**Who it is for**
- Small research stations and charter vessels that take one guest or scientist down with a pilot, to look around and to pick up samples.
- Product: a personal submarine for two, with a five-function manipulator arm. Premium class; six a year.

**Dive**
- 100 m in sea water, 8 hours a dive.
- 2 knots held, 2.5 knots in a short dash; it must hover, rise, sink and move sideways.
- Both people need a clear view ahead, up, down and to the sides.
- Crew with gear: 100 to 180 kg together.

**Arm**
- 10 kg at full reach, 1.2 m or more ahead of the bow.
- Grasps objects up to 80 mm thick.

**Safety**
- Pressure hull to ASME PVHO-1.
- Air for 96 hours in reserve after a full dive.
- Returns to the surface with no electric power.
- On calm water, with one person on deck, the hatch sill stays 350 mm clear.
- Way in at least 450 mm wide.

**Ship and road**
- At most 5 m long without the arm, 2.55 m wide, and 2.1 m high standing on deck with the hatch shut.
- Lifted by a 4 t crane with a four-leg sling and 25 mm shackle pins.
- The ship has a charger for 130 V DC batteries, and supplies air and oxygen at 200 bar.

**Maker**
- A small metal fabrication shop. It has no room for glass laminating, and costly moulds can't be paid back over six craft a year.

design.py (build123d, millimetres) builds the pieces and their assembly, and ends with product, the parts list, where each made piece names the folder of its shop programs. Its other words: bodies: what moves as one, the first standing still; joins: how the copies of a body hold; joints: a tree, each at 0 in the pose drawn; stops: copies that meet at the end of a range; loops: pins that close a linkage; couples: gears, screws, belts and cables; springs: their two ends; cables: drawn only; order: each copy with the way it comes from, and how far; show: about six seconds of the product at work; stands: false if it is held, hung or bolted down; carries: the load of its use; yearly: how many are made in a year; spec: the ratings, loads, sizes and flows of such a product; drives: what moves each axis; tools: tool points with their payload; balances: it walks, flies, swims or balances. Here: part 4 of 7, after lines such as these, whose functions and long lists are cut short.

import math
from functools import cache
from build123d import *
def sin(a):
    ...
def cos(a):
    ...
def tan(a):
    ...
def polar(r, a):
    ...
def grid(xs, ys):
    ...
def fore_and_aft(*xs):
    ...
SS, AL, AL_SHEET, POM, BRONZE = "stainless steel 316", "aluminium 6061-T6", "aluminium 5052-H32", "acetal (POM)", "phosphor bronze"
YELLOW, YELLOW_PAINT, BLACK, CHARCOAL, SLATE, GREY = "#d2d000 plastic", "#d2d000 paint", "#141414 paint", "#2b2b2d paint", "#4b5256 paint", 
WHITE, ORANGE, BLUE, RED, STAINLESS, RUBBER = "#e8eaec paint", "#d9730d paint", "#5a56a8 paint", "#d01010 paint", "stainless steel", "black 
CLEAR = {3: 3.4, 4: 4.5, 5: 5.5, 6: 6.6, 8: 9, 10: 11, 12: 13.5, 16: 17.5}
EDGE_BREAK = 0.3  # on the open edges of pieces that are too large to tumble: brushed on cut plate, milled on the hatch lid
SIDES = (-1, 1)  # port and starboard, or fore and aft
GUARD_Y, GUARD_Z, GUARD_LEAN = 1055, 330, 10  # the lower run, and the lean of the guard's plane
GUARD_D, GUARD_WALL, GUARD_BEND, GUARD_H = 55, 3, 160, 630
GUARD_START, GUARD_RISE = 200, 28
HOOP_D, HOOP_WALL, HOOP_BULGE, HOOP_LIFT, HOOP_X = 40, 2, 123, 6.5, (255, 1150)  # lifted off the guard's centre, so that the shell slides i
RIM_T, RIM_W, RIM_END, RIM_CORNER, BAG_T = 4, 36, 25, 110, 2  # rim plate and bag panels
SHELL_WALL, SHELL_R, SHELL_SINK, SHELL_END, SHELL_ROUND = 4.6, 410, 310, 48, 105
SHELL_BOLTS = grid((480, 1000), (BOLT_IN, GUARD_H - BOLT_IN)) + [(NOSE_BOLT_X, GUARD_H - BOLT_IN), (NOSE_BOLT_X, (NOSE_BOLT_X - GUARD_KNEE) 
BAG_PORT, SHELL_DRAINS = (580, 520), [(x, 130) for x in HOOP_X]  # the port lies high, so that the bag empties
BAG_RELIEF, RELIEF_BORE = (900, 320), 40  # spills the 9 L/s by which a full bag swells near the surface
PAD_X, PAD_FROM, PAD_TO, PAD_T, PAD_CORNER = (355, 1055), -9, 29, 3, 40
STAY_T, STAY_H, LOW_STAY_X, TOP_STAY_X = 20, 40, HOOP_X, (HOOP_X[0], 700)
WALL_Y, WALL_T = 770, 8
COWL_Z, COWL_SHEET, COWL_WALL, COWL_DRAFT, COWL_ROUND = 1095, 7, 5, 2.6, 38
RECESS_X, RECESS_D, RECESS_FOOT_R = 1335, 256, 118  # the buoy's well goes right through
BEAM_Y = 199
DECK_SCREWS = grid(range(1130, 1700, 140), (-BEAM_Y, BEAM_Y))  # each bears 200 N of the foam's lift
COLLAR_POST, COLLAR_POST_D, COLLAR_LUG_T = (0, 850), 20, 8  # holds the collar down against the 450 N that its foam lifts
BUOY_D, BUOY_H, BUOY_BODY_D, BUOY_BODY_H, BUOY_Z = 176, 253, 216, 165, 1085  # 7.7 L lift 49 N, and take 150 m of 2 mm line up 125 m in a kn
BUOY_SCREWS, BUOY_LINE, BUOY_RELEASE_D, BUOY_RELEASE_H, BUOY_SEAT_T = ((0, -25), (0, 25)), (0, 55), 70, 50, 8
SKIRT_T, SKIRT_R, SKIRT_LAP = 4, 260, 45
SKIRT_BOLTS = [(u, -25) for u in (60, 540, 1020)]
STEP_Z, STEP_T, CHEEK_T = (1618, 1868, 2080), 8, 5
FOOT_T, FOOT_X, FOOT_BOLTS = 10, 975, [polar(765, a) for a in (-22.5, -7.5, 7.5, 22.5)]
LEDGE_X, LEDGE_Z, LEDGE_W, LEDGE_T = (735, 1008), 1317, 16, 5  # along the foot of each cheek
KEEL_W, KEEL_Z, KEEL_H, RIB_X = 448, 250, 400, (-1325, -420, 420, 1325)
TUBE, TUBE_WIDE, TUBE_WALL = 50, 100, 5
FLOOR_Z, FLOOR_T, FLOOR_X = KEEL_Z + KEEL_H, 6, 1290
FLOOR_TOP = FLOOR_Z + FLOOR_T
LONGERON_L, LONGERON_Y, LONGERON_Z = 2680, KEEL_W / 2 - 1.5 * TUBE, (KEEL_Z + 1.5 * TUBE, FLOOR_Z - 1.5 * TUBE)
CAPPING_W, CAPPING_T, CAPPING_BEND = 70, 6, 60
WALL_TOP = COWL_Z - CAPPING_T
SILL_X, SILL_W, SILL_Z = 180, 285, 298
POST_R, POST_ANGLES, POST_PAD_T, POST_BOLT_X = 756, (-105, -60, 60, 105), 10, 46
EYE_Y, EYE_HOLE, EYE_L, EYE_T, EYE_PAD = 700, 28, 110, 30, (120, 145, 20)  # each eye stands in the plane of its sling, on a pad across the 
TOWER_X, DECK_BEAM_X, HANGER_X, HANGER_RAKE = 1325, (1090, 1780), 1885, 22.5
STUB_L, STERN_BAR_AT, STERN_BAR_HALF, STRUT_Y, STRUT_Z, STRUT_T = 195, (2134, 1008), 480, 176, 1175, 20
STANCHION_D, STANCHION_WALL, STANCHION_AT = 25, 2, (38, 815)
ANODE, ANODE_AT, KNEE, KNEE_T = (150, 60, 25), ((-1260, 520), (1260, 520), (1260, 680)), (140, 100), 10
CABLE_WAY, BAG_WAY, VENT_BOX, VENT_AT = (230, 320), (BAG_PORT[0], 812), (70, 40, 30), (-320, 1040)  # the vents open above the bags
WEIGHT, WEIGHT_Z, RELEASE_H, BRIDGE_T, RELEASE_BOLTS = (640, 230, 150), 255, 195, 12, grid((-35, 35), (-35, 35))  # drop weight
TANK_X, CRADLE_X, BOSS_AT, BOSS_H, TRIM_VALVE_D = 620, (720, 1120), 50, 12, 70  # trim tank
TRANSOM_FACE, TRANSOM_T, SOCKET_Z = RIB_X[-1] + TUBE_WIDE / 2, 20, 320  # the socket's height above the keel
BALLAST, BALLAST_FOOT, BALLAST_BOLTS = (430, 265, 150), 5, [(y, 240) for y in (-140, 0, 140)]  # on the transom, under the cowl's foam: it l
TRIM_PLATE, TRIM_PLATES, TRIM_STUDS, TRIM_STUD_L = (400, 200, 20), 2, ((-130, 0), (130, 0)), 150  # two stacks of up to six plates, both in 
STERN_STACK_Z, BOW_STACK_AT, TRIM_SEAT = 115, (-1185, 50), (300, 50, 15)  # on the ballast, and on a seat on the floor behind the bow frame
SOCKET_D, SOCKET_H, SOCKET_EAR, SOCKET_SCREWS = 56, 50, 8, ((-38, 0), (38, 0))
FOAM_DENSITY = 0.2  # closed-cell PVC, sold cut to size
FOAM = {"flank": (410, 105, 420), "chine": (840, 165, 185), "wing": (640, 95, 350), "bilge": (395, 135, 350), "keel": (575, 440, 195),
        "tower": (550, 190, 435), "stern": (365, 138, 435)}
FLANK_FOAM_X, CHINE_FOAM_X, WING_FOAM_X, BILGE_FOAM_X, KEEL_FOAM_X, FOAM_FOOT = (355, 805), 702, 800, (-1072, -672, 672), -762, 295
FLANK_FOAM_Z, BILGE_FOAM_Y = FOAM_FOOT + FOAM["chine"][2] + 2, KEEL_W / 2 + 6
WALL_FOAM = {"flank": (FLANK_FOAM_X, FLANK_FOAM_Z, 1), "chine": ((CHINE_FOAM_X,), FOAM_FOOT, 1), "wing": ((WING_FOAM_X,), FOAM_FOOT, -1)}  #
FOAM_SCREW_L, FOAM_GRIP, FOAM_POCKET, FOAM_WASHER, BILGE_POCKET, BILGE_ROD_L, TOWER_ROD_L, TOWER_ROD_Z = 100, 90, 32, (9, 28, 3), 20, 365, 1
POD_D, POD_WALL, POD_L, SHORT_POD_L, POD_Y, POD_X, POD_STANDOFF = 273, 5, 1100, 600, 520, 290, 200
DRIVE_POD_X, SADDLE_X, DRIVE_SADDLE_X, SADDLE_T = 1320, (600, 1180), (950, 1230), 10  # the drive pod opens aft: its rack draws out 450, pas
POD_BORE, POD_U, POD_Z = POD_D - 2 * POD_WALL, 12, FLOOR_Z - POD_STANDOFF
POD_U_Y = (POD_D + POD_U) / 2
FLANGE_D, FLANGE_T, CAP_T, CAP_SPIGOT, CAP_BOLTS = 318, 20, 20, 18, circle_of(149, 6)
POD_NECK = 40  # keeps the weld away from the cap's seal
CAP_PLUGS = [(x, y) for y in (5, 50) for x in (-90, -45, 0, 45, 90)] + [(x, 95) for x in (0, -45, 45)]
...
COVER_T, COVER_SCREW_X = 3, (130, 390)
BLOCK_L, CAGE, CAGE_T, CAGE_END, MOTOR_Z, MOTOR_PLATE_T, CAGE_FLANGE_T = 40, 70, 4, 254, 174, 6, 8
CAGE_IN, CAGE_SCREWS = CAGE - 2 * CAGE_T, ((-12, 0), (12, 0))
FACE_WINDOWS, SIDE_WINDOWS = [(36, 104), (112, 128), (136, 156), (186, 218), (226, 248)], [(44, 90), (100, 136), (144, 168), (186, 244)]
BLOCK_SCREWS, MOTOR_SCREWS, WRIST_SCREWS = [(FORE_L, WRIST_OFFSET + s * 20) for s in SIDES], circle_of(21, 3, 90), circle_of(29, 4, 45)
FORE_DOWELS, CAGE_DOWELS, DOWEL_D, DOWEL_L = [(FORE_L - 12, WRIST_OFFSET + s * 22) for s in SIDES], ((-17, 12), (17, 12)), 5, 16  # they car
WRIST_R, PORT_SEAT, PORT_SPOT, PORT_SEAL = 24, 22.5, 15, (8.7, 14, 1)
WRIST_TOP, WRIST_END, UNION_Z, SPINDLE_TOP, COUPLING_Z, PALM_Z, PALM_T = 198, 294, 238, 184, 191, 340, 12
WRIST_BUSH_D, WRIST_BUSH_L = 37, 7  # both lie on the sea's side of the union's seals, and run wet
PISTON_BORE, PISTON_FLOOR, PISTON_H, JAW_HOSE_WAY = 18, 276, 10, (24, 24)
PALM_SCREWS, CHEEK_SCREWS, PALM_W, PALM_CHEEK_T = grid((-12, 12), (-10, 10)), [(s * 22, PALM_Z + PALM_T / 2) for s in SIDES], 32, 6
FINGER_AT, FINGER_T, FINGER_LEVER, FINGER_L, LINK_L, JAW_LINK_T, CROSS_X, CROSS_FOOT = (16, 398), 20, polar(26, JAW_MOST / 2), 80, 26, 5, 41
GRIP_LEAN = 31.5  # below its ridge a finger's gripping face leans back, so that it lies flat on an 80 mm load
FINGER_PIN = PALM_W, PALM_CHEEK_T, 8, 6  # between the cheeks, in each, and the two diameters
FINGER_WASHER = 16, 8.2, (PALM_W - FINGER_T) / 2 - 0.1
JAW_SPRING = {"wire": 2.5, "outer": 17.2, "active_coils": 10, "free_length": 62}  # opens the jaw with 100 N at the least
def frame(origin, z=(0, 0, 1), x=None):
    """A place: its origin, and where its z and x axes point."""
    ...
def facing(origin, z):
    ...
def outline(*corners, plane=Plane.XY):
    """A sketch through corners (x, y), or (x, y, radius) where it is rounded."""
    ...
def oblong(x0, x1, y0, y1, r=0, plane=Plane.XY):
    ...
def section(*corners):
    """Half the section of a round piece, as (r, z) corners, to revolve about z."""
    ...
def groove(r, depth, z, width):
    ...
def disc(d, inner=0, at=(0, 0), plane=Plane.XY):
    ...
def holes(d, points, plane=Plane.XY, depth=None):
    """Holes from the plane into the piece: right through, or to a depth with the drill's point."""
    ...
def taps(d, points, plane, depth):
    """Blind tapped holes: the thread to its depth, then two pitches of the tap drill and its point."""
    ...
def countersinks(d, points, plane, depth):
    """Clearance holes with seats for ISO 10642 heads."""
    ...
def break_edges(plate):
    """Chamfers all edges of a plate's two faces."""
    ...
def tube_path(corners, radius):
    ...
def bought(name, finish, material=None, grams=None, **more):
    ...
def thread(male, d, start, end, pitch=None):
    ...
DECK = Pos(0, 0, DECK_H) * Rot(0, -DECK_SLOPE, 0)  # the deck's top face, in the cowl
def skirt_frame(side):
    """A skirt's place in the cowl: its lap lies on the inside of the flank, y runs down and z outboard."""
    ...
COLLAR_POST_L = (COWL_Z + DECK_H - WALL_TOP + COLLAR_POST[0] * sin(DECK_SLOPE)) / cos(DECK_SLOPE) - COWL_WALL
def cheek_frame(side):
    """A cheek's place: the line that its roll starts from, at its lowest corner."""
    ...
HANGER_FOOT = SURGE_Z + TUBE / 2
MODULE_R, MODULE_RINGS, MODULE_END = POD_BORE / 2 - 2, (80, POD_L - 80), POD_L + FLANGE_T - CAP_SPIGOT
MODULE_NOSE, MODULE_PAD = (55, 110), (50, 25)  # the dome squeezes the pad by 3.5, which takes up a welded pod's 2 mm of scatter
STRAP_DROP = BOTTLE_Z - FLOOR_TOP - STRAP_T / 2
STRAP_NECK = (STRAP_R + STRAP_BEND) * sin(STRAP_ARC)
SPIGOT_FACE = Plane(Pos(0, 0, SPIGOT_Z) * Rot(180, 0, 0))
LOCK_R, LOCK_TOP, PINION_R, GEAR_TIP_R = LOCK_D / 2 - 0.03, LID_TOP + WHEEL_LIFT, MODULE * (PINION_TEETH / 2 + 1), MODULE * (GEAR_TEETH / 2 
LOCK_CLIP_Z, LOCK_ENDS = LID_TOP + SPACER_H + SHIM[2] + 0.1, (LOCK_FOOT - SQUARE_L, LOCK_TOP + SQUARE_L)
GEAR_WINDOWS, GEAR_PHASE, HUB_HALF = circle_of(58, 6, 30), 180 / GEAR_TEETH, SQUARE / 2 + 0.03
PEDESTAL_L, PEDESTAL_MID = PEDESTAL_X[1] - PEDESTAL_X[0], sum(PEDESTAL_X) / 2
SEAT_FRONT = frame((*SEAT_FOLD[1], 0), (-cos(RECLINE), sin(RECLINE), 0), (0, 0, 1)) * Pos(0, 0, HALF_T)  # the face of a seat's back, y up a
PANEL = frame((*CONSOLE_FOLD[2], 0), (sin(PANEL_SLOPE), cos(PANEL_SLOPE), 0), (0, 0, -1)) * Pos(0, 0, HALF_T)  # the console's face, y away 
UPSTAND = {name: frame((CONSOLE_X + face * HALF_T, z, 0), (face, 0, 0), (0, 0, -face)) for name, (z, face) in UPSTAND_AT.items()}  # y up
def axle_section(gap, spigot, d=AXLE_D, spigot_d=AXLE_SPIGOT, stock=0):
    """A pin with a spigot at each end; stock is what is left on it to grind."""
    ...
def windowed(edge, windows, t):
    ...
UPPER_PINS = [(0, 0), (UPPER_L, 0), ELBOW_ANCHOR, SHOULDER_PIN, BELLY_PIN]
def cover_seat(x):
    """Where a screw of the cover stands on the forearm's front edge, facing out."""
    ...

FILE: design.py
@cache
def make_fore_plate():
    with BuildPart() as plate:
        windowed(FORE_EDGE, FORE_WINDOWS, LINK_T)
        break_edges(plate)
        holes(BUSH_D, [(0, 0)])
        holes(AXLE_SPIGOT, [ELBOW_PIN])
        holes(CLEAR[6], BLOCK_SCREWS)
        holes(DOWEL_D, FORE_DOWELS)
        for x in COVER_SCREW_X:
            taps(4, [(LINK_T / 2, 0)], Plane(cover_seat(x)), 10)
    return plate.part


@cache
def make_fore_panel():
    with BuildPart() as panel:
        extrude(outline(*[(*c, 4) for c in FORE_PANEL]), PANEL_T)
        break_edges(panel)
    return panel.part


def cover_fold():
    """The middle line of the cover: half its thickness outside the forearm's front edge."""
    a, b, c, d = (Vector(p[:2]) for p in FORE_EDGE[2:6])
    out = [(q - p).cross(Vector(0, 0, 1)).normalized() for p, q in ((a, b), (b, c), (c, d))]
    mitre = lambda m, n: (m + n) * (COVER_T / 2 / (1 + m.dot(n)))
    return [a + (b - a) * 0.2 + out[0] * (COVER_T / 2), b + mitre(*out[:2]), c + mitre(*out[1:]), d - (d - c) * 0.08 + out[2] * (COVER_T / 2)]


COVER_W, COVER_BEND = FORE_GAP + 2 * LINK_T, FORE_EDGE[3][2]


@cache
def make_fore_cover():
    path = tube_path(cover_fold(), COVER_BEND + COVER_T / 2)
    with BuildPart() as cover:
        sweep(oblong(-COVER_W / 2, COVER_W / 2, -COVER_T / 2, COVER_T / 2, plane=Plane(path @ 0, x_dir=(0, 0, 1), z_dir=path % 0)), path)
        rim = [*cover.faces().filter_by(Plane.XY), *[cover.faces().sort_by_distance(path @ end)[0] for end in (0, 1)]]
        chamfer(ShapeList(edge for face in rim for edge in face.edges()), EDGE_BREAK)
        for x in COVER_SCREW_X:
            holes(CLEAR[4], [(s * (FORE_GAP + LINK_T) / 2, 0) for s in SIDES], Plane(cover_seat(x)).offset(COVER_T), 2 * COVER_T)
    return cover.part


# ---- Manipulator: wrist and jaw


@cache
def make_wrist_block():
    with BuildPart() as block:
        extrude(oblong(-CAGE_IN / 2, CAGE_IN / 2, -FORE_GAP / 2, FORE_GAP / 2), BLOCK_L / 2, both=True)
        holes(20, [(0, 0)])  # for the hoses
        for s in SIDES:
            taps(6, [(y - WRIST_OFFSET, 0) for _, y in BLOCK_SCREWS], facing((0, s * FORE_GAP / 2, 0), (0, s, 0)), 15)
            taps(8, CAGE_SCREWS, facing((s * CAGE_IN / 2, 0, 0), (s, 0, 0)), 14)
            for x, y in FORE_DOWELS:
                holes(DOWEL_D, [(0, 0)], facing((y - WRIST_OFFSET, s * FORE_GAP / 2, x - FORE_L), (0, s, 0)), DOWEL_L - LINK_T + 2)
            for y, z in CAGE_DOWELS:
                holes(DOWEL_D, [(0, 0)], facing((s * CAGE_IN / 2, y, z), (s, 0, 0)), DOWEL_L - CAGE_T + 2)
    return block.part


@cache
def make_cage_face():
    with BuildPart() as face:
        extrude(outline((-24, -20, 17), (24, -20, 17), (24, 18), (CAGE / 2, 28), (CAGE / 2, CAGE_END), (-CAGE / 2, CAGE_END), (-CAGE / 2, 28), (-24, 18)), CAGE_T)
        for z0, z1 in FACE_WINDOWS:
            extrude(oblong(9 - CAGE / 2, CAGE / 2 - 9, z0, z1, 3), CAGE_T, mode=Mode.SUBTRACT)
        holes(CLEAR[8], CAGE_SCREWS)
        holes(DOWEL_D, CAGE_DOWELS)
    return face.part


@cache
def make_cage_side():
    with BuildPart() as side:
        extrude(oblong(-CAGE_IN / 2, CAGE_IN / 2, 32, CAGE_END), CAGE_T)
        for z0, z1 in SIDE_WINDOWS:
            extrude(oblong(9 - CAGE_IN / 2, CAGE_IN / 2 - 9, z0, z1, 3), CAGE_T, mode=Mode.SUBTRACT)
    return side.part


@cache
def make_motor_plate():
    with BuildPart() as plate:
        extrude(oblong(-CAGE_IN / 2, CAGE_IN / 2, -CAGE_IN / 2, CAGE_IN / 2), MOTOR_PLATE_T)
        holes(20, [(0, 0)])
        holes(CLEAR[6], MOTOR_SCREWS)
        holes(7, [JAW_HOSE_WAY])
    return plate.part


@cache
def make_cage_flange():
    with BuildPart() as flange:
        extrude(oblong(-CAGE / 2, CAGE / 2, -CAGE / 2, CAGE / 2), CAGE_FLANGE_T)
        holes(48.4, [(0, 0)])
        holes(4, WRIST_SCREWS)
    return flange.part


@cache
def wrist_motor():
    with BuildPart() as case:
        revolve(section((0, -104), (29, -104, 4), (29, 0), (8.1, 0), (8.1, -12), (0, -12)))
        holes(6, MOTOR_SCREWS, Plane.XY, 12)
    return case.part


@cache
def wrist_motor_shaft():
    with BuildPart() as shaft:
        revolve(section((0, -11.8), (7.99, -11.8), (7.99, 25.5), (7.5, 26), (0, 26)))
        holes(5, [(0, COUPLING_Z - MOTOR_Z)], Plane.XZ)
    return shaft.part


FLANGE_Z = CAGE_END + CAGE_FLANGE_T
WRIST_SEAT, SPINDLE_CLIP_Z = WRIST_BUSH_D / 2, WRIST_TOP - SHIM[2] - 0.1 - LOCK_CLIP[2]
WRIST_SECTION = [(WRIST_SEAT + 0.5, WRIST_TOP), (23.5, WRIST_TOP), (WRIST_R, WRIST_TOP + 0.5), (WRIST_R, FLANGE_Z), (34, FLANGE_Z), (34, FLANGE_Z + 8), (24.5, FLANGE_Z + 8), (22, WRIST_END), (WRIST_SEAT + 0.5, WRIST_END), (WRIST_SEAT, WRIST_END - 0.5),
                 (WRIST_SEAT, WRIST_END - WRIST_BUSH_L), (13.4, WRIST_END - WRIST_BUSH_L), (12.6, WRIST_END - WRIST_BUSH_L - 2.5), (12.6, WRIST_TOP + WRIST_BUSH_L), (WRIST_SEAT, WRIST_TOP + WRIST_BUSH_L), (WRIST_SEAT, WRIST_TOP + 0.5)]
WRIST_BUSH_SECTION = [(12.55, 0), (WRIST_SEAT - 0.4, 0), (WRIST_SEAT + 0.03, 0.5), (WRIST_SEAT + 0.03, WRIST_BUSH_L), (12.55, WRIST_BUSH_L)]
GALLERY = [(12.6, UNION_Z + 7), (13.4, UNION_Z + 4.5), (13.4, UNION_Z - 4.5), (12.6, UNION_Z - 7)]  # the seal passes the oil port without touching its edge
SPINDLE_SECTION = [(0, SPINDLE_TOP + 18), (8, SPINDLE_TOP + 18), (8, SPINDLE_TOP), (12, SPINDLE_TOP), (12.5, SPINDLE_TOP + 0.5), *groove(12.5, 0.55, SPINDLE_CLIP_Z + 0.65, 1.3), *groove(12.5, 1.9, UNION_Z - 12, 3.4),
                   *groove(12.5, 1.5, UNION_Z, 4), *groove(12.5, 1.9, UNION_Z + 12, 3.4), (12.5, WRIST_END), (17, WRIST_END), (17, WRIST_END + 2), (22, WRIST_END + 2), (22, PALM_Z), (PISTON_BORE / 2 + 0.5, PALM_Z),
                   (PISTON_BORE / 2, PALM_Z - 1.5), (PISTON_BORE / 2, PISTON_FLOOR), (0, PISTON_FLOOR)]


@cache
def make_wrist_housing():
    with BuildPart() as housing:
        revolve(section(*WRIST_SECTION))
        holes(CLEAR[4], WRIST_SCREWS)
        revolve(section(*GALLERY), mode=Mode.SUBTRACT)
        holes(8, [(0, 0)], facing((WRIST_R, 0, UNION_Z), (1, 0, 0)), 14)  # the jaw's oil port, M8 x 1
        holes(PORT_SPOT, [(0, 0)], facing((PORT_SEAT, 0, UNION_Z), (-1, 0, 0)), 5)  # spot face
    return housing.part


@cache
def make_wrist_bush():
    with BuildPart() as bush:
        revolve(section(*WRIST_BUSH_SECTION))
    return bush.part


@cache
def make_wrist_spindle():
    with BuildPart() as spindle:
        revolve(section(*SPINDLE_SECTION))
        holes(8, [(0, 0)], Plane.XY.offset(PISTON_FLOOR), PISTON_FLOOR - UNION_Z + 4)  # oil to the piston
        holes(3, [(0, 0)], facing((12.5, 0, UNION_Z), (1, 0, 0)), 12)
        holes(3, [(0, 0)], facing((22, 0, PALM_Z - 6), (1, 0, 0)), 15)  # opens the spring's room to the sea
        holes(5, [(0, COUPLING_Z)], Plane.XZ)
        taps(4, PALM_SCREWS, Plane.XY.offset(PALM_Z), 11)
    return spindle.part


@cache
def hose_elbow():
    with BuildPart() as elbow:
        revolve(section((1.5, -8), (4, -8), (4, 0), (7, 0), (7, 2), (5.5, 2), (5.5, 22), (0, 22), (0, 8), (1.5, 8)))
    return elbow.part


def jaw_at(opening):
    """The lever pin of a finger and the height of the crosshead's pins, with the fingers turned so far open."""
    x, z = polar(math.hypot(*FINGER_LEVER), JAW_MOST / 2 - opening)
    x, z = FINGER_AT[0] + x, FINGER_AT[1] + z
    return (x, z), z - math.sqrt(LINK_L**2 - (x - CROSS_X) ** 2)


LEVER_PIN, CROSS_Z = jaw_at(JAW_OPEN)
PISTON_L = round(jaw_at(JAW_MOST)[1] - CROSS_FOOT - PISTON_FLOOR - 0.2)  # from its crown to the crosshead
PISTON_Z, PISTON_R = CROSS_Z - CROSS_FOOT - PISTON_L, PISTON_BORE / 2 - 0.04
PISTON_SECTION = [(0, 0), (PISTON_R - 0.5, 0), (PISTON_R, 0.5), *groove(PISTON_R, 1.9, 5, 3.4), (PISTON_R, PISTON_H), (4.97, PISTON_H), (4.97, PISTON_L), (2.3, PISTON_L), (2.3, PISTON_L + 2.5), (3, PISTON_L + 2.5),
                  (3, PISTON_L + 11.3), (2.3, PISTON_L + 12), (0, PISTON_L + 12)]
SPRING_L = PALM_Z - PISTON_Z - PISTON_H


@cache
def make_jaw_piston():
    with BuildPart() as piston:
        revolve(section(*PISTON_SECTION))
    return piston.part


@cache
def make_jaw_spring():
    with BuildPart() as spring:
        extrude(disc(JAW_SPRING["outer"], JAW_SPRING["outer"] - 2 * JAW_SPRING["wire"]), SPRING_L)
    return spring.part


@cache
def make_palm_block():
    with BuildPart() as block:
        extrude(oblong(-28, 28, -PALM_W / 2, PALM_W / 2), PALM_T)
        holes(10, [(0, 0)])
        countersinks(4, PALM_SCREWS, Plane.XY.offset(PALM_T), PALM_T)
        for s in SIDES:
            taps(4, [(x, 0) for x, _ in CHEEK_SCREWS], facing((0, s * PALM_W / 2, PALM_T / 2), (0, s, 0)), 9)
    return block.part


@cache
def make_palm_cheek():
    half = [(28, PALM_Z, 3), (52, PALM_Z + 18, 8), (52, FINGER_AT[1], 10), (24, FINGER_AT[1] + 14, 8)]
    with BuildPart() as cheek:
        extrude(outline(*half, *[(-x, *rest) for x, *rest in half[::-1]]), PALM_CHEEK_T)
        holes(FINGER_PIN[3], [(s * FINGER_AT[0], FINGER_AT[1]) for s in SIDES])
        holes(CLEAR[4], CHEEK_SCREWS)
    return cheek.part


@cache
def make_crosshead():
    with BuildPart() as cross:
        extrude(oblong(-CROSS_X - 8, CROSS_X + 8, -CROSS_FOOT, 7), FINGER_T / 2, both=True)
        holes(6, [(s * CROSS_X, 0) for s in SIDES])
        holes(6, [(0, 0)], Plane.XZ)
    return cross.part


@cache
def make_jaw_link():
    with BuildPart() as link:
        extrude(oblong(-7, LINK_L + 7, -7, 7, 6.5), JAW_LINK_T)
        holes(6.1, [(0, 0), (LINK_L, 0)])
    return link.part


@cache
def make_finger():
    grip = -FINGER_AT[0]
    serration = [(grip + 2.5 * (k % 2) + 4 * max(k - 2, 0) * tan(GRIP_LEAN), FINGER_L - 4 * k) for k in range(7)]
    with BuildPart() as finger:
        extrude(outline((-10, -10, 9), (14, -10, 12), (35, 1, 7), (37, 24, 30), (24, 54, 40), (-6, FINGER_L, 4), *serration, (1, 50, 15), (6, 30, 15), (-10, 14, 9)), FINGER_T)
        holes(8.1, [(0, 0)])
        holes(6, [FINGER_LEVER])
    return finger.part


@cache
def make_finger_pin():
    with BuildPart() as pin:
        revolve(section(*axle_section(*FINGER_PIN)))
    return pin.part


@cache
def make_finger_washer():
    with BuildPart() as washer:
        extrude(disc(*FINGER_WASHER[:2]), FINGER_WASHER[2])
    return washer.part


# The four floats: (place, the side of its plane that faces outboard)
FLOATS = [(frame((0, side * GUARD_Y, GUARD_Z), (0, -end * cos(GUARD_LEAN), -end * side * sin(GUARD_LEAN)), (end, 0, 0)), -end * side) for side in SIDES for end in SIDES]
SHELL_Z = RIM_T / 2 + BAG_T
COWL = Pos(0, 0, COWL_Z)
ON_DECK = COWL * DECK


def stays(xs, z):
    return [frame((end * x - side * STAY_T / 2, side * (WALL_Y + WALL_T), z), (side, 0, 0), (0, side, 0)) for side in SIDES for end in SIDES for x in xs]


def on_float(out, x, y, z):
    """A place in a float, z outboard of its plane, facing away from the plane."""
    return frame((x, y, out * z), (0, 0, out * math.copysign(1, z)))


STAYS = stays(LOW_STAY_X, GUARD_Z), stays(TOP_STAY_X, GUARD_Z + GUARD_H * cos(GUARD_LEAN))

DOWN = Rot(180, 0, 0)
PLUG_THREAD = [thread(True, 16, (0, 0, 0), (0, 0, -14), 1.5)]
# A pod's own frame: z from its flange toward its dome, y toward the floor
CELL_PODS = [frame((end * POD_X, side * POD_Y, POD_Z), (end, 0, 0), (0, end, 0)) for side in SIDES for end in SIDES]
DRIVE_POD = frame((DRIVE_POD_X, 0, FLOOR_TOP + POD_STANDOFF), (-1, 0, 0), (0, 1, 0))
TANK = frame((TANK_X, 0, POD_Z), (1, 0, 0), (0, 1, 0))
PODS = [*CELL_PODS, DRIVE_POD]
SADDLES = [at * Pos(0, 0, x - POD_X) for at in CELL_PODS for x in SADDLE_X] + [DRIVE_POD * Pos(0, 0, DRIVE_POD_X - x) for x in DRIVE_SADDLE_X]
DRIVE_CAP = DRIVE_POD * Pos(0, 0, -FLANGE_T) * Rot(0, 0, 180)
CAPS = [at * Pos(0, 0, -FLANGE_T) for at in CELL_PODS] + [DRIVE_CAP]
TRAY = DRIVE_CAP * Pos(0, 0, CAP_SPIGOT)
POD_LEG = POD_STANDOFF + FLOOR_T + 16
BOTTLES = [(-1, 1), (-1, -1), (1, -1), (1, 1)]  # (end, side): long air, short air, two of oxygen
STRAPS = [frame((end * STRAP_X, side * BOTTLE_Y, BOTTLE_Z), (s, 0, 0), (0, s, 0)) for end, side in BOTTLES for s in SIDES]
POSTS = [Rot(0, 0, a) * Pos(POST_R, 0) * Rot(0, 0, 90) for a in POST_ANGLES]
LAMPS = [ON_DECK * Pos(COLLAR_LAMP[0], side * COLLAR_LAMP[1]) for side in SIDES] + [Pos(BOW_X, side * BOW_LAMP_Y, BOW_BAR_Z + BOW_D / 2) for side in SIDES]
FLOOR_UNITS = [Pos(x, 0, FLOOR_TOP) * Rot(0, 0, 90) for x in (BLOW_X, JUNCTION_X)]
ANODES = [frame((x, s * (WALL_Y + WALL_T), z), (0, s, 0)) for s in SIDES for x, z in ANODE_AT]
VENTS = [frame((VENT_AT[0], s * WALL_Y, VENT_AT[1]), (0, -s, 0)) for s in SIDES]
TANK_BOSS = TANK * frame((0, -POD_D / 2, BOSS_AT), (0, -1, 0))
TRANSOM = frame((TRANSOM_FACE, 0, KEEL_Z), (1, 0, 0))
SOCKET = TRANSOM * Pos(0, SOCKET_Z, TRANSOM_T)
STACKS = [TRANSOM * Pos(0, STERN_STACK_Z, TRANSOM_T + BALLAST[2]), Pos(*BOW_STACK_AT, FLOOR_TOP + TRIM_SEAT[2]) * Rot(0, 0, 90)]
RECESS = Pos(RECESS_X, 0, BUOY_Z)
COLLAR_POSTS = [ON_DECK * Pos(COLLAR_POST[0], side * COLLAR_POST[1]) for side in SIDES]
CAMERA, SONAR = Pos(BOW_X, CAMERA_Y, BOW_TOP + BOW_D / 2 + MOUNT_T), Pos(SONAR_X, 0, BOW_BAR_Z + BOW_D / 2 + MOUNT_T)


def on_tray(*spots):
    return [TRAY * frame((x, TRAY_Y, z), (0, 1, 0)) for x, z in spots]


def bottle_place(end, side, length):
    return frame((end * (BOTTLE_END + length), side * BOTTLE_Y, BOTTLE_Z), (-end, 0, 0), (0, 0, 1))


def gas_bottle(name, length, grams):
    port = [(r, 0, length + SENDER_AT) for r in (BOTTLE_VALVE_D / 2, BOTTLE_VALVE_D / 2 - 12)]
    return bought(name, WHITE, "alloy steel 42CrMo4", grams, threads=[thread(False, 10, *port, 1)])


def foam(name):
    size = FOAM[name]
    return bought("buoyancy foam for 190 m, block {} x {} x {}".format(*size), CHARCOAL, "PVC", round(math.prod(size) * FOAM_DENSITY / 1000))


def blocks(name, xs, inner, z):
    """Foam blocks on both sides of the craft, from y = inner outward."""
    return [Pos(x, side * (inner + FOAM[name][1] / 2), z) * Rot(0, 0, 90 - 90 * side) for side in SIDES for x in xs]


def wall_blocks(name):
    """Foam blocks with their backs on the side walls."""
    xs, foot, face = WALL_FOAM[name]
    y = WALL_Y + WALL_T / 2 + face * (WALL_T + FOAM[name][1]) / 2
    return [Pos(x, side * y, foot) * Rot(0, 0, 90 - 90 * side * face) for side in SIDES for x in fore_and_aft(*xs)]


FOAM_SEATS = [at * frame((0, FOAM_GRIP - FOAM[name][1] / 2, FOAM[name][2] / 2), (0, 1, 0)) for name in WALL_FOAM for at in wall_blocks(name)]
BILGE_BLOCKS = blocks("bilge", BILGE_FOAM_X, BILGE_FOAM_Y, FLOOR_Z - FOAM["bilge"][2])
BILGE_SEATS = [at * Pos(0, 0, BILGE_POCKET) * DOWN for at in BILGE_BLOCKS]
TOWER_SEATS = [frame((TOWER_X + end * (TUBE / 2 + FOAM[name][0]), side * BEAM_Y, TOWER_ROD_Z), (end, 0, 0)) for end, name in zip(SIDES, ("tower", "stern")) for side in SIDES]


def under(places, points, t):
    """Screws that go up through t into what stands at each place."""
    return [at * Pos(*p, -t) * DOWN for at in places for p in points]


CABIN = Pos(0, 0, SPHERE_Z)
HALVES, HINGE = [CABIN, CABIN * DOWN], CABIN * Pos(HINGE_X, 0, HINGE_Z)
GEARS = [CABIN * Rot(0, 0, a) * Pos(GEAR_R, 0) for a in GEAR_ANGLES]
WHEELS = [CABIN * Pos(0, 0, LOCK_TOP), CABIN * Pos(0, 0, LOCK_FOOT) * DOWN]
UNDER_LIP = CABIN * Pos(LOCK_SENSOR_X, 0, LIP_Z) * DOWN
UPRIGHT = Rot(90, 0, 0)  # stands a plate up: its y points up, its z to port
CABIN_DECK = Pos(0, 0, CABIN_TOP)
PEDESTAL = CABIN_DECK * frame((PEDESTAL_MID, 0, 0), (-1, 0, 0), (0, -1, 0))
SEATS = [CABIN_DECK * Pos(0, s * SEAT_Y, PEDESTAL_H) * UPRIGHT for s in SIDES]
BACK_UNITS = [at * SEAT_FRONT * Pos(0, BACK_UNIT_AT, -SHEET_T) * DOWN for at in SEATS]
CONSOLE = CABIN_DECK * UPRIGHT
ON_PANEL = {name: CONSOLE * PANEL * Pos(*at) for name, at in PANEL_AT.items()}
STORES = [at * SEAT_FRONT * Pos(0, STORE_AT, -SHEET_T) * DOWN for at in SEATS]
BREATHERS = [CABIN_DECK * Pos(BREATHER_X, s * (SEAT_Y + HOLDER_Y), PEDESTAL_H) * Rot(0, 0, 90 - 90 * s) for s in SIDES]
ON_UPSTAND = {name: CONSOLE * at for name, at in UPSTAND.items()}
ON_FLOOR = [CABIN_DECK * Pos(*at) * Rot(0, 0, turn) for _, at, turn in FLOOR_BOXES]
HULL_PORTS = {name: Pos(*p, SPHERE_Z - RIM_Z - 1) * DOWN for name, p in PORTS.items()}
HULL_VALVES = {name: HULL_PORTS[name] * Pos(0, 0, VALVE_FOOT - PENETRATOR_STEM) * DOWN for name in FLUID_PORTS}
HULL_ANODES = [CABIN * Pos(*LID_ANODE_AT, LID_TOP), HALVES[1] * Pos(0, 0, RIM_Z + 1)]


def thruster_place(clamp, axis, toward):
    """A thruster whose clamps' middle is at clamp, with its mounting plate toward that way."""
    return frame(clamp, axis, tuple(Vector(toward).cross(Vector(axis)))) * Pos(0, 0, -CLAMP_MID)


THRUSTER_NAMES = ["port surge", "starboard surge", "port heave", "starboard heave", "stern side"]
THRUSTERS = [*[thruster_place((HANGER_X, s * SURGE_Y, SURGE_Z), (1, 0, 0), (0, -s, 0)) for s in SIDES],
             *[thruster_place((0, s * HEAVE_Y, HEAVE_Z), (0, s * sin(HEAVE_CANT), cos(HEAVE_CANT)), (-1, 0, 0)) for s in SIDES],
             thruster_place((HANGER_X + TUBE / 2 + PLATE_T + MOUNT_SINK, BEAM_Y, SWAY_Z), (0, -1, 0), (-1, 0, 0))]
CLAMP_LEG = 70


def in_thrusters(*heights):
    return [at * Pos(0, 0, z) for at in THRUSTERS for z in heights]


CLAMPS = in_thrusters(CLAMP_MID - CLAMP_PITCH / 2, CLAMP_MID + CLAMP_PITCH / 2)

ARM_BASE = Pos(SLEW_X, ARM_Y, SHOULDER_Z)
UPPER = ARM_BASE * frame((-SHOULDER_OUT, 0, 0), (0, -1, 0), (-cos(UPPER_PITCH), 0, -sin(UPPER_PITCH)))
FORE = UPPER * Pos(UPPER_L, 0) * Rot(0, 0, ELBOW_BEND)
WRIST = FORE * frame((FORE_L, WRIST_OFFSET, 0), (1, 0, 0), (0, 1, 0))
HAND = WRIST * UPRIGHT  # x across the jaw, y toward the tips
JAW_SIDES = [HAND, HAND * Rot(0, 180, 0)]
PACK = ARM_BASE * Pos(0, 0, BASE_TOP + BASE_T)
SLEW_MID = BASE_TOP - BASE_GAP / 2


def spot(at, *xyz):
    return (at * Pos(*xyz)).position


def cylinder_places(anchor, pin, axis):
    return [frame(origin, axis, tuple(pin - anchor)) for origin in (anchor, pin)]


def both_faces(at, z):
    """Places on both sides of at, z from its middle plane, facing out."""
    return [at * Pos(0, 0, z), at * Pos(0, 0, -z) * DOWN]

def both_plates(at, gap, t):
    return [at * Pos(0, 0, -gap / 2 - t), at * Pos(0, 0, gap / 2)]


CYLINDERS = {"slew": cylinder_places(spot(ARM_BASE, *SLEW_ANCHOR, SLEW_MID), spot(ARM_BASE, 0, -SLEW_CRANK, SLEW_MID), (0, 0, 1)),
             "shoulder": cylinder_places(spot(ARM_BASE, -SHOULDER_OUT, 0, -SHOULDER_LEVER), spot(UPPER, *SHOULDER_PIN), (0, -1, 0)),
             "elbow": cylinder_places(spot(UPPER, *ELBOW_ANCHOR), spot(FORE, *ELBOW_PIN), (0, -1, 0))}
UPPER_AXLES, BASE_AXLES, FORE_PIN = [UPPER * Pos(*p) for p in UPPER_PINS], [ARM_BASE * Pos(*p, SLEW_MID) for p in ((0, 0), SLEW_ANCHOR)], FORE * Pos(*ELBOW_PIN)
FINGERS = [at * Pos(*FINGER_AT) * Rot(0, 0, -JAW_OPEN) for at in JAW_SIDES]
LINKS = [at * Pos(CROSS_X, CROSS_Z) * Rot(0, 0, math.degrees(math.atan2(LEVER_PIN[1] - CROSS_Z, LEVER_PIN[0] - CROSS_X))) for at in JAW_SIDES]
CONNECTOR = bought("subsea bulkhead connector M16 x 1.5, hard-anodised body, with face seal and keyed plug, 300 V 50 A", RUBBER, AL, 60, threads=PLUG_THREAD)
AXLE_SCREW = bought("flanged button screw ISO 7380-2, M8 x 16, A4", STAINLESS, SS, threads=[thread(True, 8, (0, 0, 0), (0, 0, -16))])

# Where each copy stands
AT = {
    "Guard": [at for at, out in FLOATS],
    "Hoop": [at * frame((x, 0, 0), (-out, 0, 0), (0, 0, out)) for at, out in FLOATS for x in HOOP_X],
    "Rim plate": [at * Pos(0, 0, -RIM_T / 2) for at, out in FLOATS],
    "Low stay": STAYS[0],
    "Top stay": STAYS[1],
    "Stay bolt": [at * frame((-WALL_T, 0, STAY_T / 2), (-1, 0, 0)) for at in STAYS[0] + STAYS[1]],
    "Guard plug": [at * frame((GUARD_START, y, 0), (-1, 0, 0)) for at, out in FLOATS for y in (0, GUARD_H)],
    "Outer bag panel": [at * Pos(0, 0, out * (RIM_T + BAG_T) / 2 - BAG_T / 2) for at, out in FLOATS],
    "Inner bag panel": [at * Pos(0, 0, -out * (RIM_T + BAG_T) / 2 - BAG_T / 2) for at, out in FLOATS],
    "Bag flange": [at * on_float(out, *BAG_PORT, -SHELL_Z) for at, out in FLOATS],
    "Bag relief valve": [at * on_float(out, *BAG_RELIEF, -SHELL_Z) for at, out in FLOATS],
    "Right shell": [at * Pos(0, 0, SHELL_Z) for at, out in FLOATS],
    "Left shell": [at * Pos(0, 0, -SHELL_Z) for at, out in FLOATS],
    "Shell sleeve": [at * Pos(*p, -SHELL_Z - SHELL_WALL) for at, out in FLOATS for p in SHELL_BOLTS],
    "Shell screw": [at * on_float(out, *p, SHELL_Z + SHELL_WALL) for at, out in FLOATS for p in SHELL_BOLTS],
    "Shell nut": [at * on_float(out, *p, -SHELL_Z - SHELL_WALL) for at, out in FLOATS for p in SHELL_BOLTS],
    "Step pad": [at * Pos(0, GUARD_H / 2, out * (SHELL_Z - SHELL_SINK)) * Rot(-out * PAD_FROM, 0, 0) * frame((PAD_X[out > 0], 0, out * (SHELL_R + PAD_T)), (0, 0, -out), (-out, 0, 0)) for at, out in FLOATS],
    "Cowl": [COWL],
    "Deck screw": [ON_DECK * Pos(*p) for p in DECK_SCREWS],
    "Deck tread": [ON_DECK],
    "Cowl foam": [COWL],
    "Collar lug": [Pos(0, 0, WALL_TOP - COLLAR_LUG_T) * Rot(0, 0, 90 - 90 * side) for side in SIDES],
    "Collar post": [at * Pos(0, 0, -COWL_WALL - COLLAR_POST_L) for at in COLLAR_POSTS],
    "Collar washer": COLLAR_POSTS,
    "Collar screw": [at * Pos(0, 0, 3) for at in COLLAR_POSTS],
    "Port skirt": [COWL * skirt_frame(-1)],
    "Starboard skirt": [COWL * skirt_frame(1)],
    "Skirt screw": [COWL * skirt_frame(side) * Pos(side * u, v, SKIRT_T + COWL_WALL) for side in SIDES for u, v in SKIRT_BOLTS],
    "Skirt nut": [COWL * skirt_frame(side) * frame((side * u, v, 0), (0, 0, -1)) for side in SIDES for u, v in SKIRT_BOLTS],
    "Buoy": [RECESS],
    "Buoy release": [RECESS * Pos(0, 0, -BUOY_SEAT_T)],
    "Buoy screw": [RECESS * Pos(*p) for p in BUOY_SCREWS],
    "Port cheek": [cheek_frame(-1)],
    "Starboard cheek": [cheek_frame(1)],
    "Low step": [Pos(0, 0, STEP_Z[0] - 2 - STEP_T)],
    "Middle step": [Pos(0, 0, STEP_Z[1] - 2 - STEP_T)],
    "Top step": [Pos(0, 0, STEP_Z[2] - 2 - STEP_T)],
    "Step foot": [Pos(0, 0, RING_TOP)],
    "Cheek ledge": [Pos(0, 0, LEDGE_Z), Pos(0, 0, LEDGE_Z + LEDGE_T) * DOWN],
    "Foot screw": [Pos(*p, RING_TOP + FOOT_T) for p in FOOT_BOLTS],
    "Rib bar": [frame((x, (TUBE - KEEL_W) / 2, KEEL_Z + KEEL_H / 2 + s * (KEEL_H - TUBE) / 2), (0, 1, 0), (0, 0, -s)) for x in RIB_X for s in SIDES],
    "Rib post": [frame((x, s * (KEEL_W - TUBE) / 2, KEEL_Z + TUBE / 2), (0, 0, 1), (0, -s, 0)) for x in RIB_X for s in SIDES],
    "Longeron": [frame((-LONGERON_L / 2, s * LONGERON_Y, z), (1, 0, 0)) for z in LONGERON_Z for s in SIDES],
    "Tube cap": [frame((end * LONGERON_L / 2, s * LONGERON_Y, z), (end, 0, 0)) for end in SIDES for z in LONGERON_Z for s in SIDES] + [Pos(HANGER_X, BEAM_Y, SURGE_Z - TUBE / 2 - STUB_L) * DOWN],
    "Outrigger": [frame((x, s * KEEL_W / 2, FLOOR_Z - TUBE / 2), (0, s, 0), (0, 0, 1)) for x in RIB_X for s in SIDES],
    "Floor plate": [Pos(0, 0, FLOOR_TOP) * DOWN, Pos(0, 0, FLOOR_Z)],
    "Side wall": [frame((0, y, 0), (0, -1, 0)) for y in (-WALL_Y, WALL_Y + WALL_T)],
    "Capping": [frame((0, s * (WALL_Y + CAPPING_W / 2 - 10), 0), (0, -1, 0)) for s in SIDES],
    "Sill": [frame((0, s * (WALL_Y + WALL_T), SILL_Z), (0, 0, 1), (s, 0, 0)) for s in SIDES],
    "Cabin post": [at * Pos(0, 0, FLOOR_TOP) for at in POSTS],
    "Post pad": [at * Pos(0, 0, RING_BOTTOM - POST_PAD_T) for at in POSTS],
    "Post knee": [frame((POST_R * cos(POST_ANGLES[0]) + s * KNEE_T / 2, s * WALL_Y, FLOOR_Z), (-s, 0, 0), (0, -s, 0)) for s in SIDES],
    "Eye pad": [Pos(x, 0, FLOOR_Z) * Rot(0, 0, 90 - 90 * s) for x in RIB_X[::3] for s in SIDES],
    "Lifting eye": [frame((x, s * EYE_Y, FLOOR_Z + EYE_PAD[2]), (s * EYE_Y, -x, 0), (x, s * EYE_Y, 0)) for x in RIB_X[::3] for s in SIDES],
    "Tower post": [Pos(TOWER_X, s * BEAM_Y, FLOOR_Z) for s in SIDES],
    "Buoy seat": [RECESS * Pos(0, 0, -BUOY_SEAT_T)],
    "Deck beam": [ON_DECK * frame((DECK_BEAM_X[0], s * BEAM_Y, -COWL_WALL - TUBE / 2), (1, 0, 0), (0, 0, 1)) for s in SIDES],
    "Stern hanger": [Pos(HANGER_X, s * BEAM_Y, HANGER_FOOT) * Rot(0, -HANGER_RAKE, 0) for s in SIDES],
    "Thruster beam": [frame((HANGER_X, MOUNT_SINK + PLATE_T - SURGE_Y, SURGE_Z), (0, 1, 0))],
    "Stern strut": [frame((0, y, 0), (0, -1, 0)) for y in (-STRUT_Y, STRUT_Y + STRUT_T)],
    "Stern bar": [frame((STERN_BAR_AT[0], 0, STERN_BAR_AT[1]), (0, 1, 0))],
    "Stanchion": [Pos(STANCHION_AT[0], s * STANCHION_AT[1], SILL_Z + WALL_T) for s in SIDES],
    "Thruster stub": [Pos(HANGER_X, BEAM_Y, SURGE_Z - TUBE / 2) * DOWN],
    "Thruster plate": [at * frame((0, MOUNT_SINK, CLAMP_MID), (0, 1, 0)) for at, name in zip(THRUSTERS, THRUSTER_NAMES) if "heave" not in name],
    "Heave bracket": [frame((-MOUNT_SINK - PLATE_T / 2 - s * PLATE_T / 2, 0, 0), (s, 0, 0), (0, s, 0)) for s in SIDES],
    "Saddle": [at * Pos(0, 0, -SADDLE_T / 2) for at in SADDLES],
    "Bottle chock": [frame((end * x - CHOCK_T / 2, side * BOTTLE_Y, BOTTLE_Z), (1, 0, 0)) for end, side in BOTTLES for x in CHOCK_X],
    "Neck fork": [frame((end * (BOTTLE_END - NECK_L / 2) - FORK_T / 2, side * BOTTLE_Y, BOTTLE_Z), (1, 0, 0)) for end, side in BOTTLES],
    "Bridge": [Pos(0, 0, FLOOR_Z - TUBE)],
    "Tank cradle": [TANK * Pos(0, 0, x - TANK_X) for x in CRADLE_X],
    "Transom": [TRANSOM],
    "Ballast": [TRANSOM * Pos(0, 0, TRANSOM_T)],
    "Ballast bolt": [TRANSOM * Pos(*p, TRANSOM_T + BALLAST[2]) for p in BALLAST_BOLTS],
    "Trim seat": [STACKS[1] * Pos(0, 0, -TRIM_SEAT[2])],
    "Trim stud": [at * Pos(*p, TRIM_STUD_L + 1 - TRIM_SEAT[2]) for at in STACKS for p in TRIM_STUDS],
    "Trim plate": [at * Pos(0, 0, k * TRIM_PLATE[2]) for k in range(TRIM_PLATES) for at in STACKS],
    "Trim nut": [at * Pos(*p, TRIM_PLATES * TRIM_PLATE[2]) for at in STACKS for p in TRIM_STUDS],
    "Charging socket": [SOCKET],
    "Socket screw": [SOCKET * Pos(*p, SOCKET_EAR) for p in SOCKET_SCREWS],
    "Drop weight": [Pos(0, 0, WEIGHT_Z)],
    "Weight release": [Pos(0, 0, WEIGHT_Z + WEIGHT[2])],
    "Release screw": [Pos(*p, FLOOR_Z - TUBE + BRIDGE_T) for p in RELEASE_BOLTS],
    "Pod tube": [at * Pos(0, 0, POD_NECK) for at in CELL_PODS],
    "Short pod tube": [DRIVE_POD * Pos(0, 0, POD_NECK)],
    "Tank tube": [TANK],
    "Tank socket": [TANK_BOSS],
    "Trim valve": [TANK_BOSS * Pos(0, 0, BOSS_H)],
    "Pod dome": [*[at * Pos(0, 0, POD_L) for at in CELL_PODS], DRIVE_POD * Pos(0, 0, SHORT_POD_L), TANK * Pos(0, 0, SHORT_POD_L), TANK * DOWN],
    "Seam band": [at * Pos(0, 0, POD_L) for at in CELL_PODS],
    "Pod flange": PODS,
    "Cell pod cap": CAPS[:4],
    "Drive pod cap": CAPS[4:],
    "Cap seal": [at * Pos(0, 0, 9.75) for at in CAPS],
    "Cap screw": under(CAPS, CAP_BOLTS, CAP_T),
    "Cell module": [at * Pos(0, 0, CAP_SPIGOT) for at in CAPS[:4]],
    "Key screw": [at * Pos(*p, CAP_SPIGOT) for at in CAPS[:4] for p in TRAY_BOLTS],
    "Module ring": [at * Pos(0, 0, CAP_SPIGOT + z) for at in CAPS[:4] for z in MODULE_RINGS],
    "Module pad": [at * Pos(0, 0, CAP_SPIGOT + MODULE_END + MODULE_NOSE[1]) for at in CAPS[:4]],
    "Pod connector": under(CAPS[:4], [(0, 0)], CAP_T) + under(CAPS[4:], CAP_PLUGS, CAP_T),
    "Pod relief valve": under(CAPS[:4], [CELL_RELIEF], CAP_T) + under(CAPS[4:], [DRIVE_RELIEF], CAP_T),
    "Pod U-bolt": SADDLES,
    "Pod nut": [at * frame((s * POD_U_Y, POD_STANDOFF + FLOOR_T, 0), (0, 1, 0)) for at in SADDLES for s in SIDES],
    "Drive tray": [TRAY],
    "Tray shoe": [TRAY * Pos(0, 0, z) for z in SHOE_Z],
    "Shoe screw": on_tray(*[(x, z + SHOE_T / 2) for z in SHOE_Z for x, _ in SHOE_TAPS]),
    "Tray screw": [TRAY * Pos(*p, TRAY_T) for p in TRAY_BOLTS],
    "Thruster drive": on_tray(*DRIVE_AT),
    "Contactor": on_tray(*CONTACTOR_AT),
    "Feeder fuses": on_tray(FEEDER_AT),
    "Fuse block": on_tray(FUSE_AT),
    "Converter": on_tray(CONVERTER_AT),
    "Insulation monitor": on_tray(INSULATION_AT),
    "Precharge unit": on_tray(PRECHARGE_AT),
    "Unit screw": under(on_tray(*TRAY_UNITS), UNIT_TAPS, TRAY_T),
    "Long air bottle": [bottle_place(*BOTTLES[0], LONG_BOTTLE_L)],
    "Short air bottle": [bottle_place(*BOTTLES[1], SHORT_BOTTLE_L)],
    "Oxygen bottle": [bottle_place(*b, SHORT_BOTTLE_L) for b in BOTTLES[2:]],
    "Pressure sender": [Pos(end * (BOTTLE_END - SENDER_AT), side * BOTTLE_Y, BOTTLE_Z + BOTTLE_VALVE_D / 2) for end, side in BOTTLES],
    "Bottle strap": STRAPS,
    "Strap bolt": [at * frame((STRAP_BOLT_Y, STRAP_T / 2 - STRAP_DROP, 0), (0, 1, 0)) for at in STRAPS],
    "Strap nut": [at * frame((STRAP_BOLT_Y, FLOOR_Z - BOTTLE_Z, 0), (0, -1, 0)) for at in STRAPS],
    "Lug bolt": [at * frame((STRAP_T, STRAP_NECK + 12, 0), (1, 0, 0)) for at in STRAPS[::2]],
    "Lug nut": [at * frame((STRAP_T, STRAP_NECK + 12, 0), (1, 0, 0)) for at in STRAPS[1::2]],
    "Ballast valve block": FLOOR_UNITS[:1],
    "Junction box": FLOOR_UNITS[1:],
    "Transducer": [Pos(*TRANSDUCER_AT, FLOOR_TOP)],
    "Anode": ANODES,
    "Vent outlet": VENTS,
    "Floor grommet": [Pos(end * CABLE_WAY[0], side * CABLE_WAY[1], FLOOR_Z) for side, end in grid(SIDES, SIDES)],
    "Wall grommet": [frame((end * BAG_WAY[0], side * WALL_Y, BAG_WAY[1]), (0, side, 0)) for side, end in grid(SIDES, SIDES)],
    "Wall screw": under(ANODES + VENTS, UNIT_TAPS, WALL_T),
    "Valve block screw": under([*FLOOR_UNITS, Pos(*TRANSDUCER_AT, FLOOR_TOP)], UNIT_TAPS, FLOOR_T),
    "Flank block": wall_blocks("flank"),
    "Chine block": wall_blocks("chine"),
    "Wing block": wall_blocks("wing"),
    "Bilge block": BILGE_BLOCKS,
    "Keel block": [Pos(KEEL_FOAM_X, 0, LONGERON_Z[0] + TUBE / 2)],
    "Tower block": blocks("tower", [TOWER_X - (TUBE + FOAM["tower"][0]) / 2], BEAM_Y - TUBE / 2, FLOOR_TOP),
    "Stern block": blocks("stern", [TOWER_X + (TUBE + FOAM["stern"][0]) / 2], BEAM_Y - TUBE / 2, FLOOR_TOP),
    "Foam washer": FOAM_SEATS + BILGE_SEATS + TOWER_SEATS,
    "Foam screw": [at * Pos(0, 0, FOAM_WASHER[2]) for at in FOAM_SEATS],
    "Bilge rod": [at * Pos(0, 0, 15) for at in BILGE_SEATS],
    "Tower rod": [at * Pos(0, 0, 17) for at in TOWER_SEATS[:2]],
    "Foam nut": [at * Pos(0, 0, FOAM_WASHER[2]) for at in BILGE_SEATS + TOWER_SEATS] + [at * Pos(0, 0, FOAM["bilge"][2] + FLOOR_T) for at in BILGE_BLOCKS],
    "Bow hoop": [Pos()],
    "Tube plug": [frame((STERN_BAR_AT[0], s * STERN_BAR_HALF, STERN_BAR_AT[1]), (0, s, 0)) for s in SIDES] + [frame((BOW_END, s * BOW_Y, BOW_Z), (1, 0, 0)) for s in SIDES],
    "Bow bar": [frame((BOW_X, 0, BOW_BAR_Z), (0, 1, 0), (0, 0, 1))],
    "Camera pad": [CAMERA * Pos(0, 0, -MOUNT_T)],
    "Sonar bracket": [SONAR * Pos(0, 0, -MOUNT_T)],
    "Bow sleeve": [frame((x, s * (WALL_Y + WALL_T), BOW_Z), (0, s, 0)) for s in SIDES for x in BOW_BOLT_X],
    "Bow bolt": [frame((x, s * (BOW_Y + BOW_D / 2), BOW_Z), (0, s, 0)) for s in SIDES for x in BOW_BOLT_X],
    "Bow nut": [frame((x, s * WALL_Y, BOW_Z), (0, -s, 0)) for s in SIDES for x in BOW_BOLT_X],
    "Lamp": LAMPS,
    "Lamp lens": [at * frame((-72, 0, LAMP_H), (-1, 0, 0)) for at in LAMPS],
    "Lamp washer": under(LAMPS[:2], [(0, 0)], COWL_WALL),
    "Collar lamp screw": under(LAMPS[:2], [(0, 0)], COWL_WALL + 1.6),
    "Bow lamp screw": under(LAMPS[2:], [(0, 0)], BOW_D),
    "Pan and tilt head": [CAMERA],
    "Camera": [CAMERA],
    "Sonar": [SONAR],
    "Sensor screw": under([CAMERA, SONAR], MOUNT_TAPS, MOUNT_T),
    "Hemisphere": HALVES,
    "Seat ring": [CABIN * Pos(0, 0, -SEAT_H / 2)],
    "Upper ring": [CABIN],
    "Lower ring": [Pos(0, 0, RING_BOTTOM)],
    "Equator gasket": [at * Pos(0, 0, SEAT_H / 2) for at in HALVES],
    "Dome seal": [at * Pos(0, 0, (SEAT_H + DOME_SEAL_GAP) / 2) for at in HALVES],
    "Flange pad": [at * Pos(0, 0, REBATE_Z - FLANGE_PAD_T) for at in HALVES],
    "Ring screw": [Pos(*p, RING_TOP) for p in RING_SCREWS],
    "Post bolt": under([at * Pos(0, 0, RING_BOTTOM) for at in POSTS], [(s * POST_BOLT_X, 0) for s in SIDES], POST_PAD_T),
    "Hatch ring": HALVES[:1],
    "Bottom plate": HALVES[1:],
    "Cone seal": [at * Pos(0, 0, GLAND_Z - GLAND_MID) for at in HALVES],
    "Retainer": [at * Location(SPIGOT_FACE) for at in HALVES],
    "Retainer gasket": [at * Pos(0, 0, SPIGOT_Z) for at in HALVES],
    "Retainer screw": [at * Location(SPIGOT_FACE) * Pos(*p, RETAINER_T) for at in HALVES for p in RETAINER_SCREWS],
    "Penetrator": [HULL_PORTS[name] for name in CABLE_PORTS],
    "Gas penetrator": [HULL_PORTS[name] for name in FLUID_PORTS],
    "Hull valve": list(HULL_VALVES.values()),
    "Hull anode": HULL_ANODES,
    "Anode screw": [at * Pos(0, 0, HULL_ANODE_T) for at in HULL_ANODES],
    "Cold plate": [Pos(*COOLER_AT, SPHERE_Z - SPIGOT_Z) * Rot(0, 0, 90)],
    "Hatch seal": [CABIN * Pos(0, 0, LID_Z - GROOVE_DEPTH / 2)],
    "Hinge lug": [CABIN * Pos(HINGE_X, s * LUG_Y + HINGE_T / 2, HINGE_Z) * UPRIGHT for s in SIDES],
    "Hinge stop": [CABIN * Pos(HINGE_X + TAIL_W / 2, s * (LUG_Y + HINGE_T) + HINGE_T / 2, LID_Z) * UPRIGHT for s in SIDES],
    "Lug screw": under([CABIN * Pos(0, 0, RIM_Z)], LUG_SCREWS, 0),
    "Hinge washer": [CABIN * frame((HINGE_X, s * (LUG_Y + HINGE_T / 2), HINGE_Z), (0, s, 0)) for s in SIDES],
    "Hinge screw": [CABIN * frame((HINGE_X, s * (LUG_Y + HINGE_T / 2 + HINGE_GRIP), HINGE_Z), (0, s, 0)) for s in SIDES],
    "Hatch lid": [CABIN],
    "Cabin valve": [CABIN * Pos(*CABIN_VALVE_AT, LID_TOP)],
    "Hinge arm": [CABIN * Pos(HINGE_X, s * HINGE_Y + HINGE_T / 2, HINGE_Z) * UPRIGHT for s in SIDES],
    "Hinge arm screw": [CABIN * Pos(HINGE_X + x, s * HINGE_Y, LID_TOP + 25) for s in SIDES for x in HINGE_ARM_SCREWS],
    "Balancer foot": [HINGE],
    "Balancer leaf": [HINGE],
    "Balancer screw": [HINGE * Pos(*p, LID_TOP + LEAF_T - HINGE_Z) for p in BALANCER_LEAF],
    "Balancer foot screw": under([CABIN * Pos(HINGE_X, 0, RIM_Z)], BALANCER_FOOT, 0),
    "Hatch handle": [CABIN * Pos(0, s * HANDLE_Y, LID_TOP) for s in SIDES],
    "Handle screw": under([CABIN * Pos(0, 0, LID_Z)], grid((-HANDLE_X, HANDLE_X), (-HANDLE_Y, HANDLE_Y)), 0),
    "Gear stud": GEARS,
    "Stud washer": [at * Pos(0, 0, STUD_FOOT - 3) for at in GEARS],
    "Stud screw": under([at * Pos(0, 0, STUD_FOOT) for at in GEARS], [(0, 0)], 3),
    "Stop post": [CABIN * Pos(*p) for p in STOPS],
    "Lock shaft": [CABIN],
    "Lock seal": [CABIN * Pos(0, 0, z) for z in LOCK_SEALS],
    "Wheel spacer": [CABIN * Pos(0, 0, LID_TOP)],
    "Lock shim": [CABIN * Pos(0, 0, LID_TOP + SPACER_H)],
    "Lock clip": [CABIN * Pos(0, 0, LOCK_CLIP_Z - 0.05)],

    "Handwheel": WHEELS,
    "Wheel washer": [at * Pos(0, 0, WHEEL_T) for at in WHEELS],
    "Wheel screw": [at * Pos(0, 0, WHEEL_T + 3) for at in WHEELS],
    "Lock gear": [at * Pos(0, 0, GEAR_Z) * Rot(0, 0, GEAR_PHASE) for at in GEARS],
    "Pawl": [at * Pos(0, 0, PAWL_Z) for at in GEARS],
    "Pawl bush": [at * Pos(0, 0, PAWL_Z) for at in GEARS],
    "Pawl screw": under([at * Pos(0, 0, PAWL_Z) for at in GEARS], PAWL_SCREWS, 0),
    "Thrust screw": [at * Pos(THRUST_X, 0, LIP_Z - THRUST_L) * DOWN for at in GEARS],
    "Thrust nut": [at * Pos(THRUST_X, 0, PAWL_Z) * DOWN for at in GEARS],
    "Lock sensor": [UNDER_LIP],
    "Lock sensor screw": [UNDER_LIP * Pos(*p, LOCK_SENSOR[2]) for p in LOCK_SENSOR_HOLES],
    "Floor leg": [Pos(*p, CABIN_FLOOR_Z - LEG_H) for p in FLOOR_LEGS],
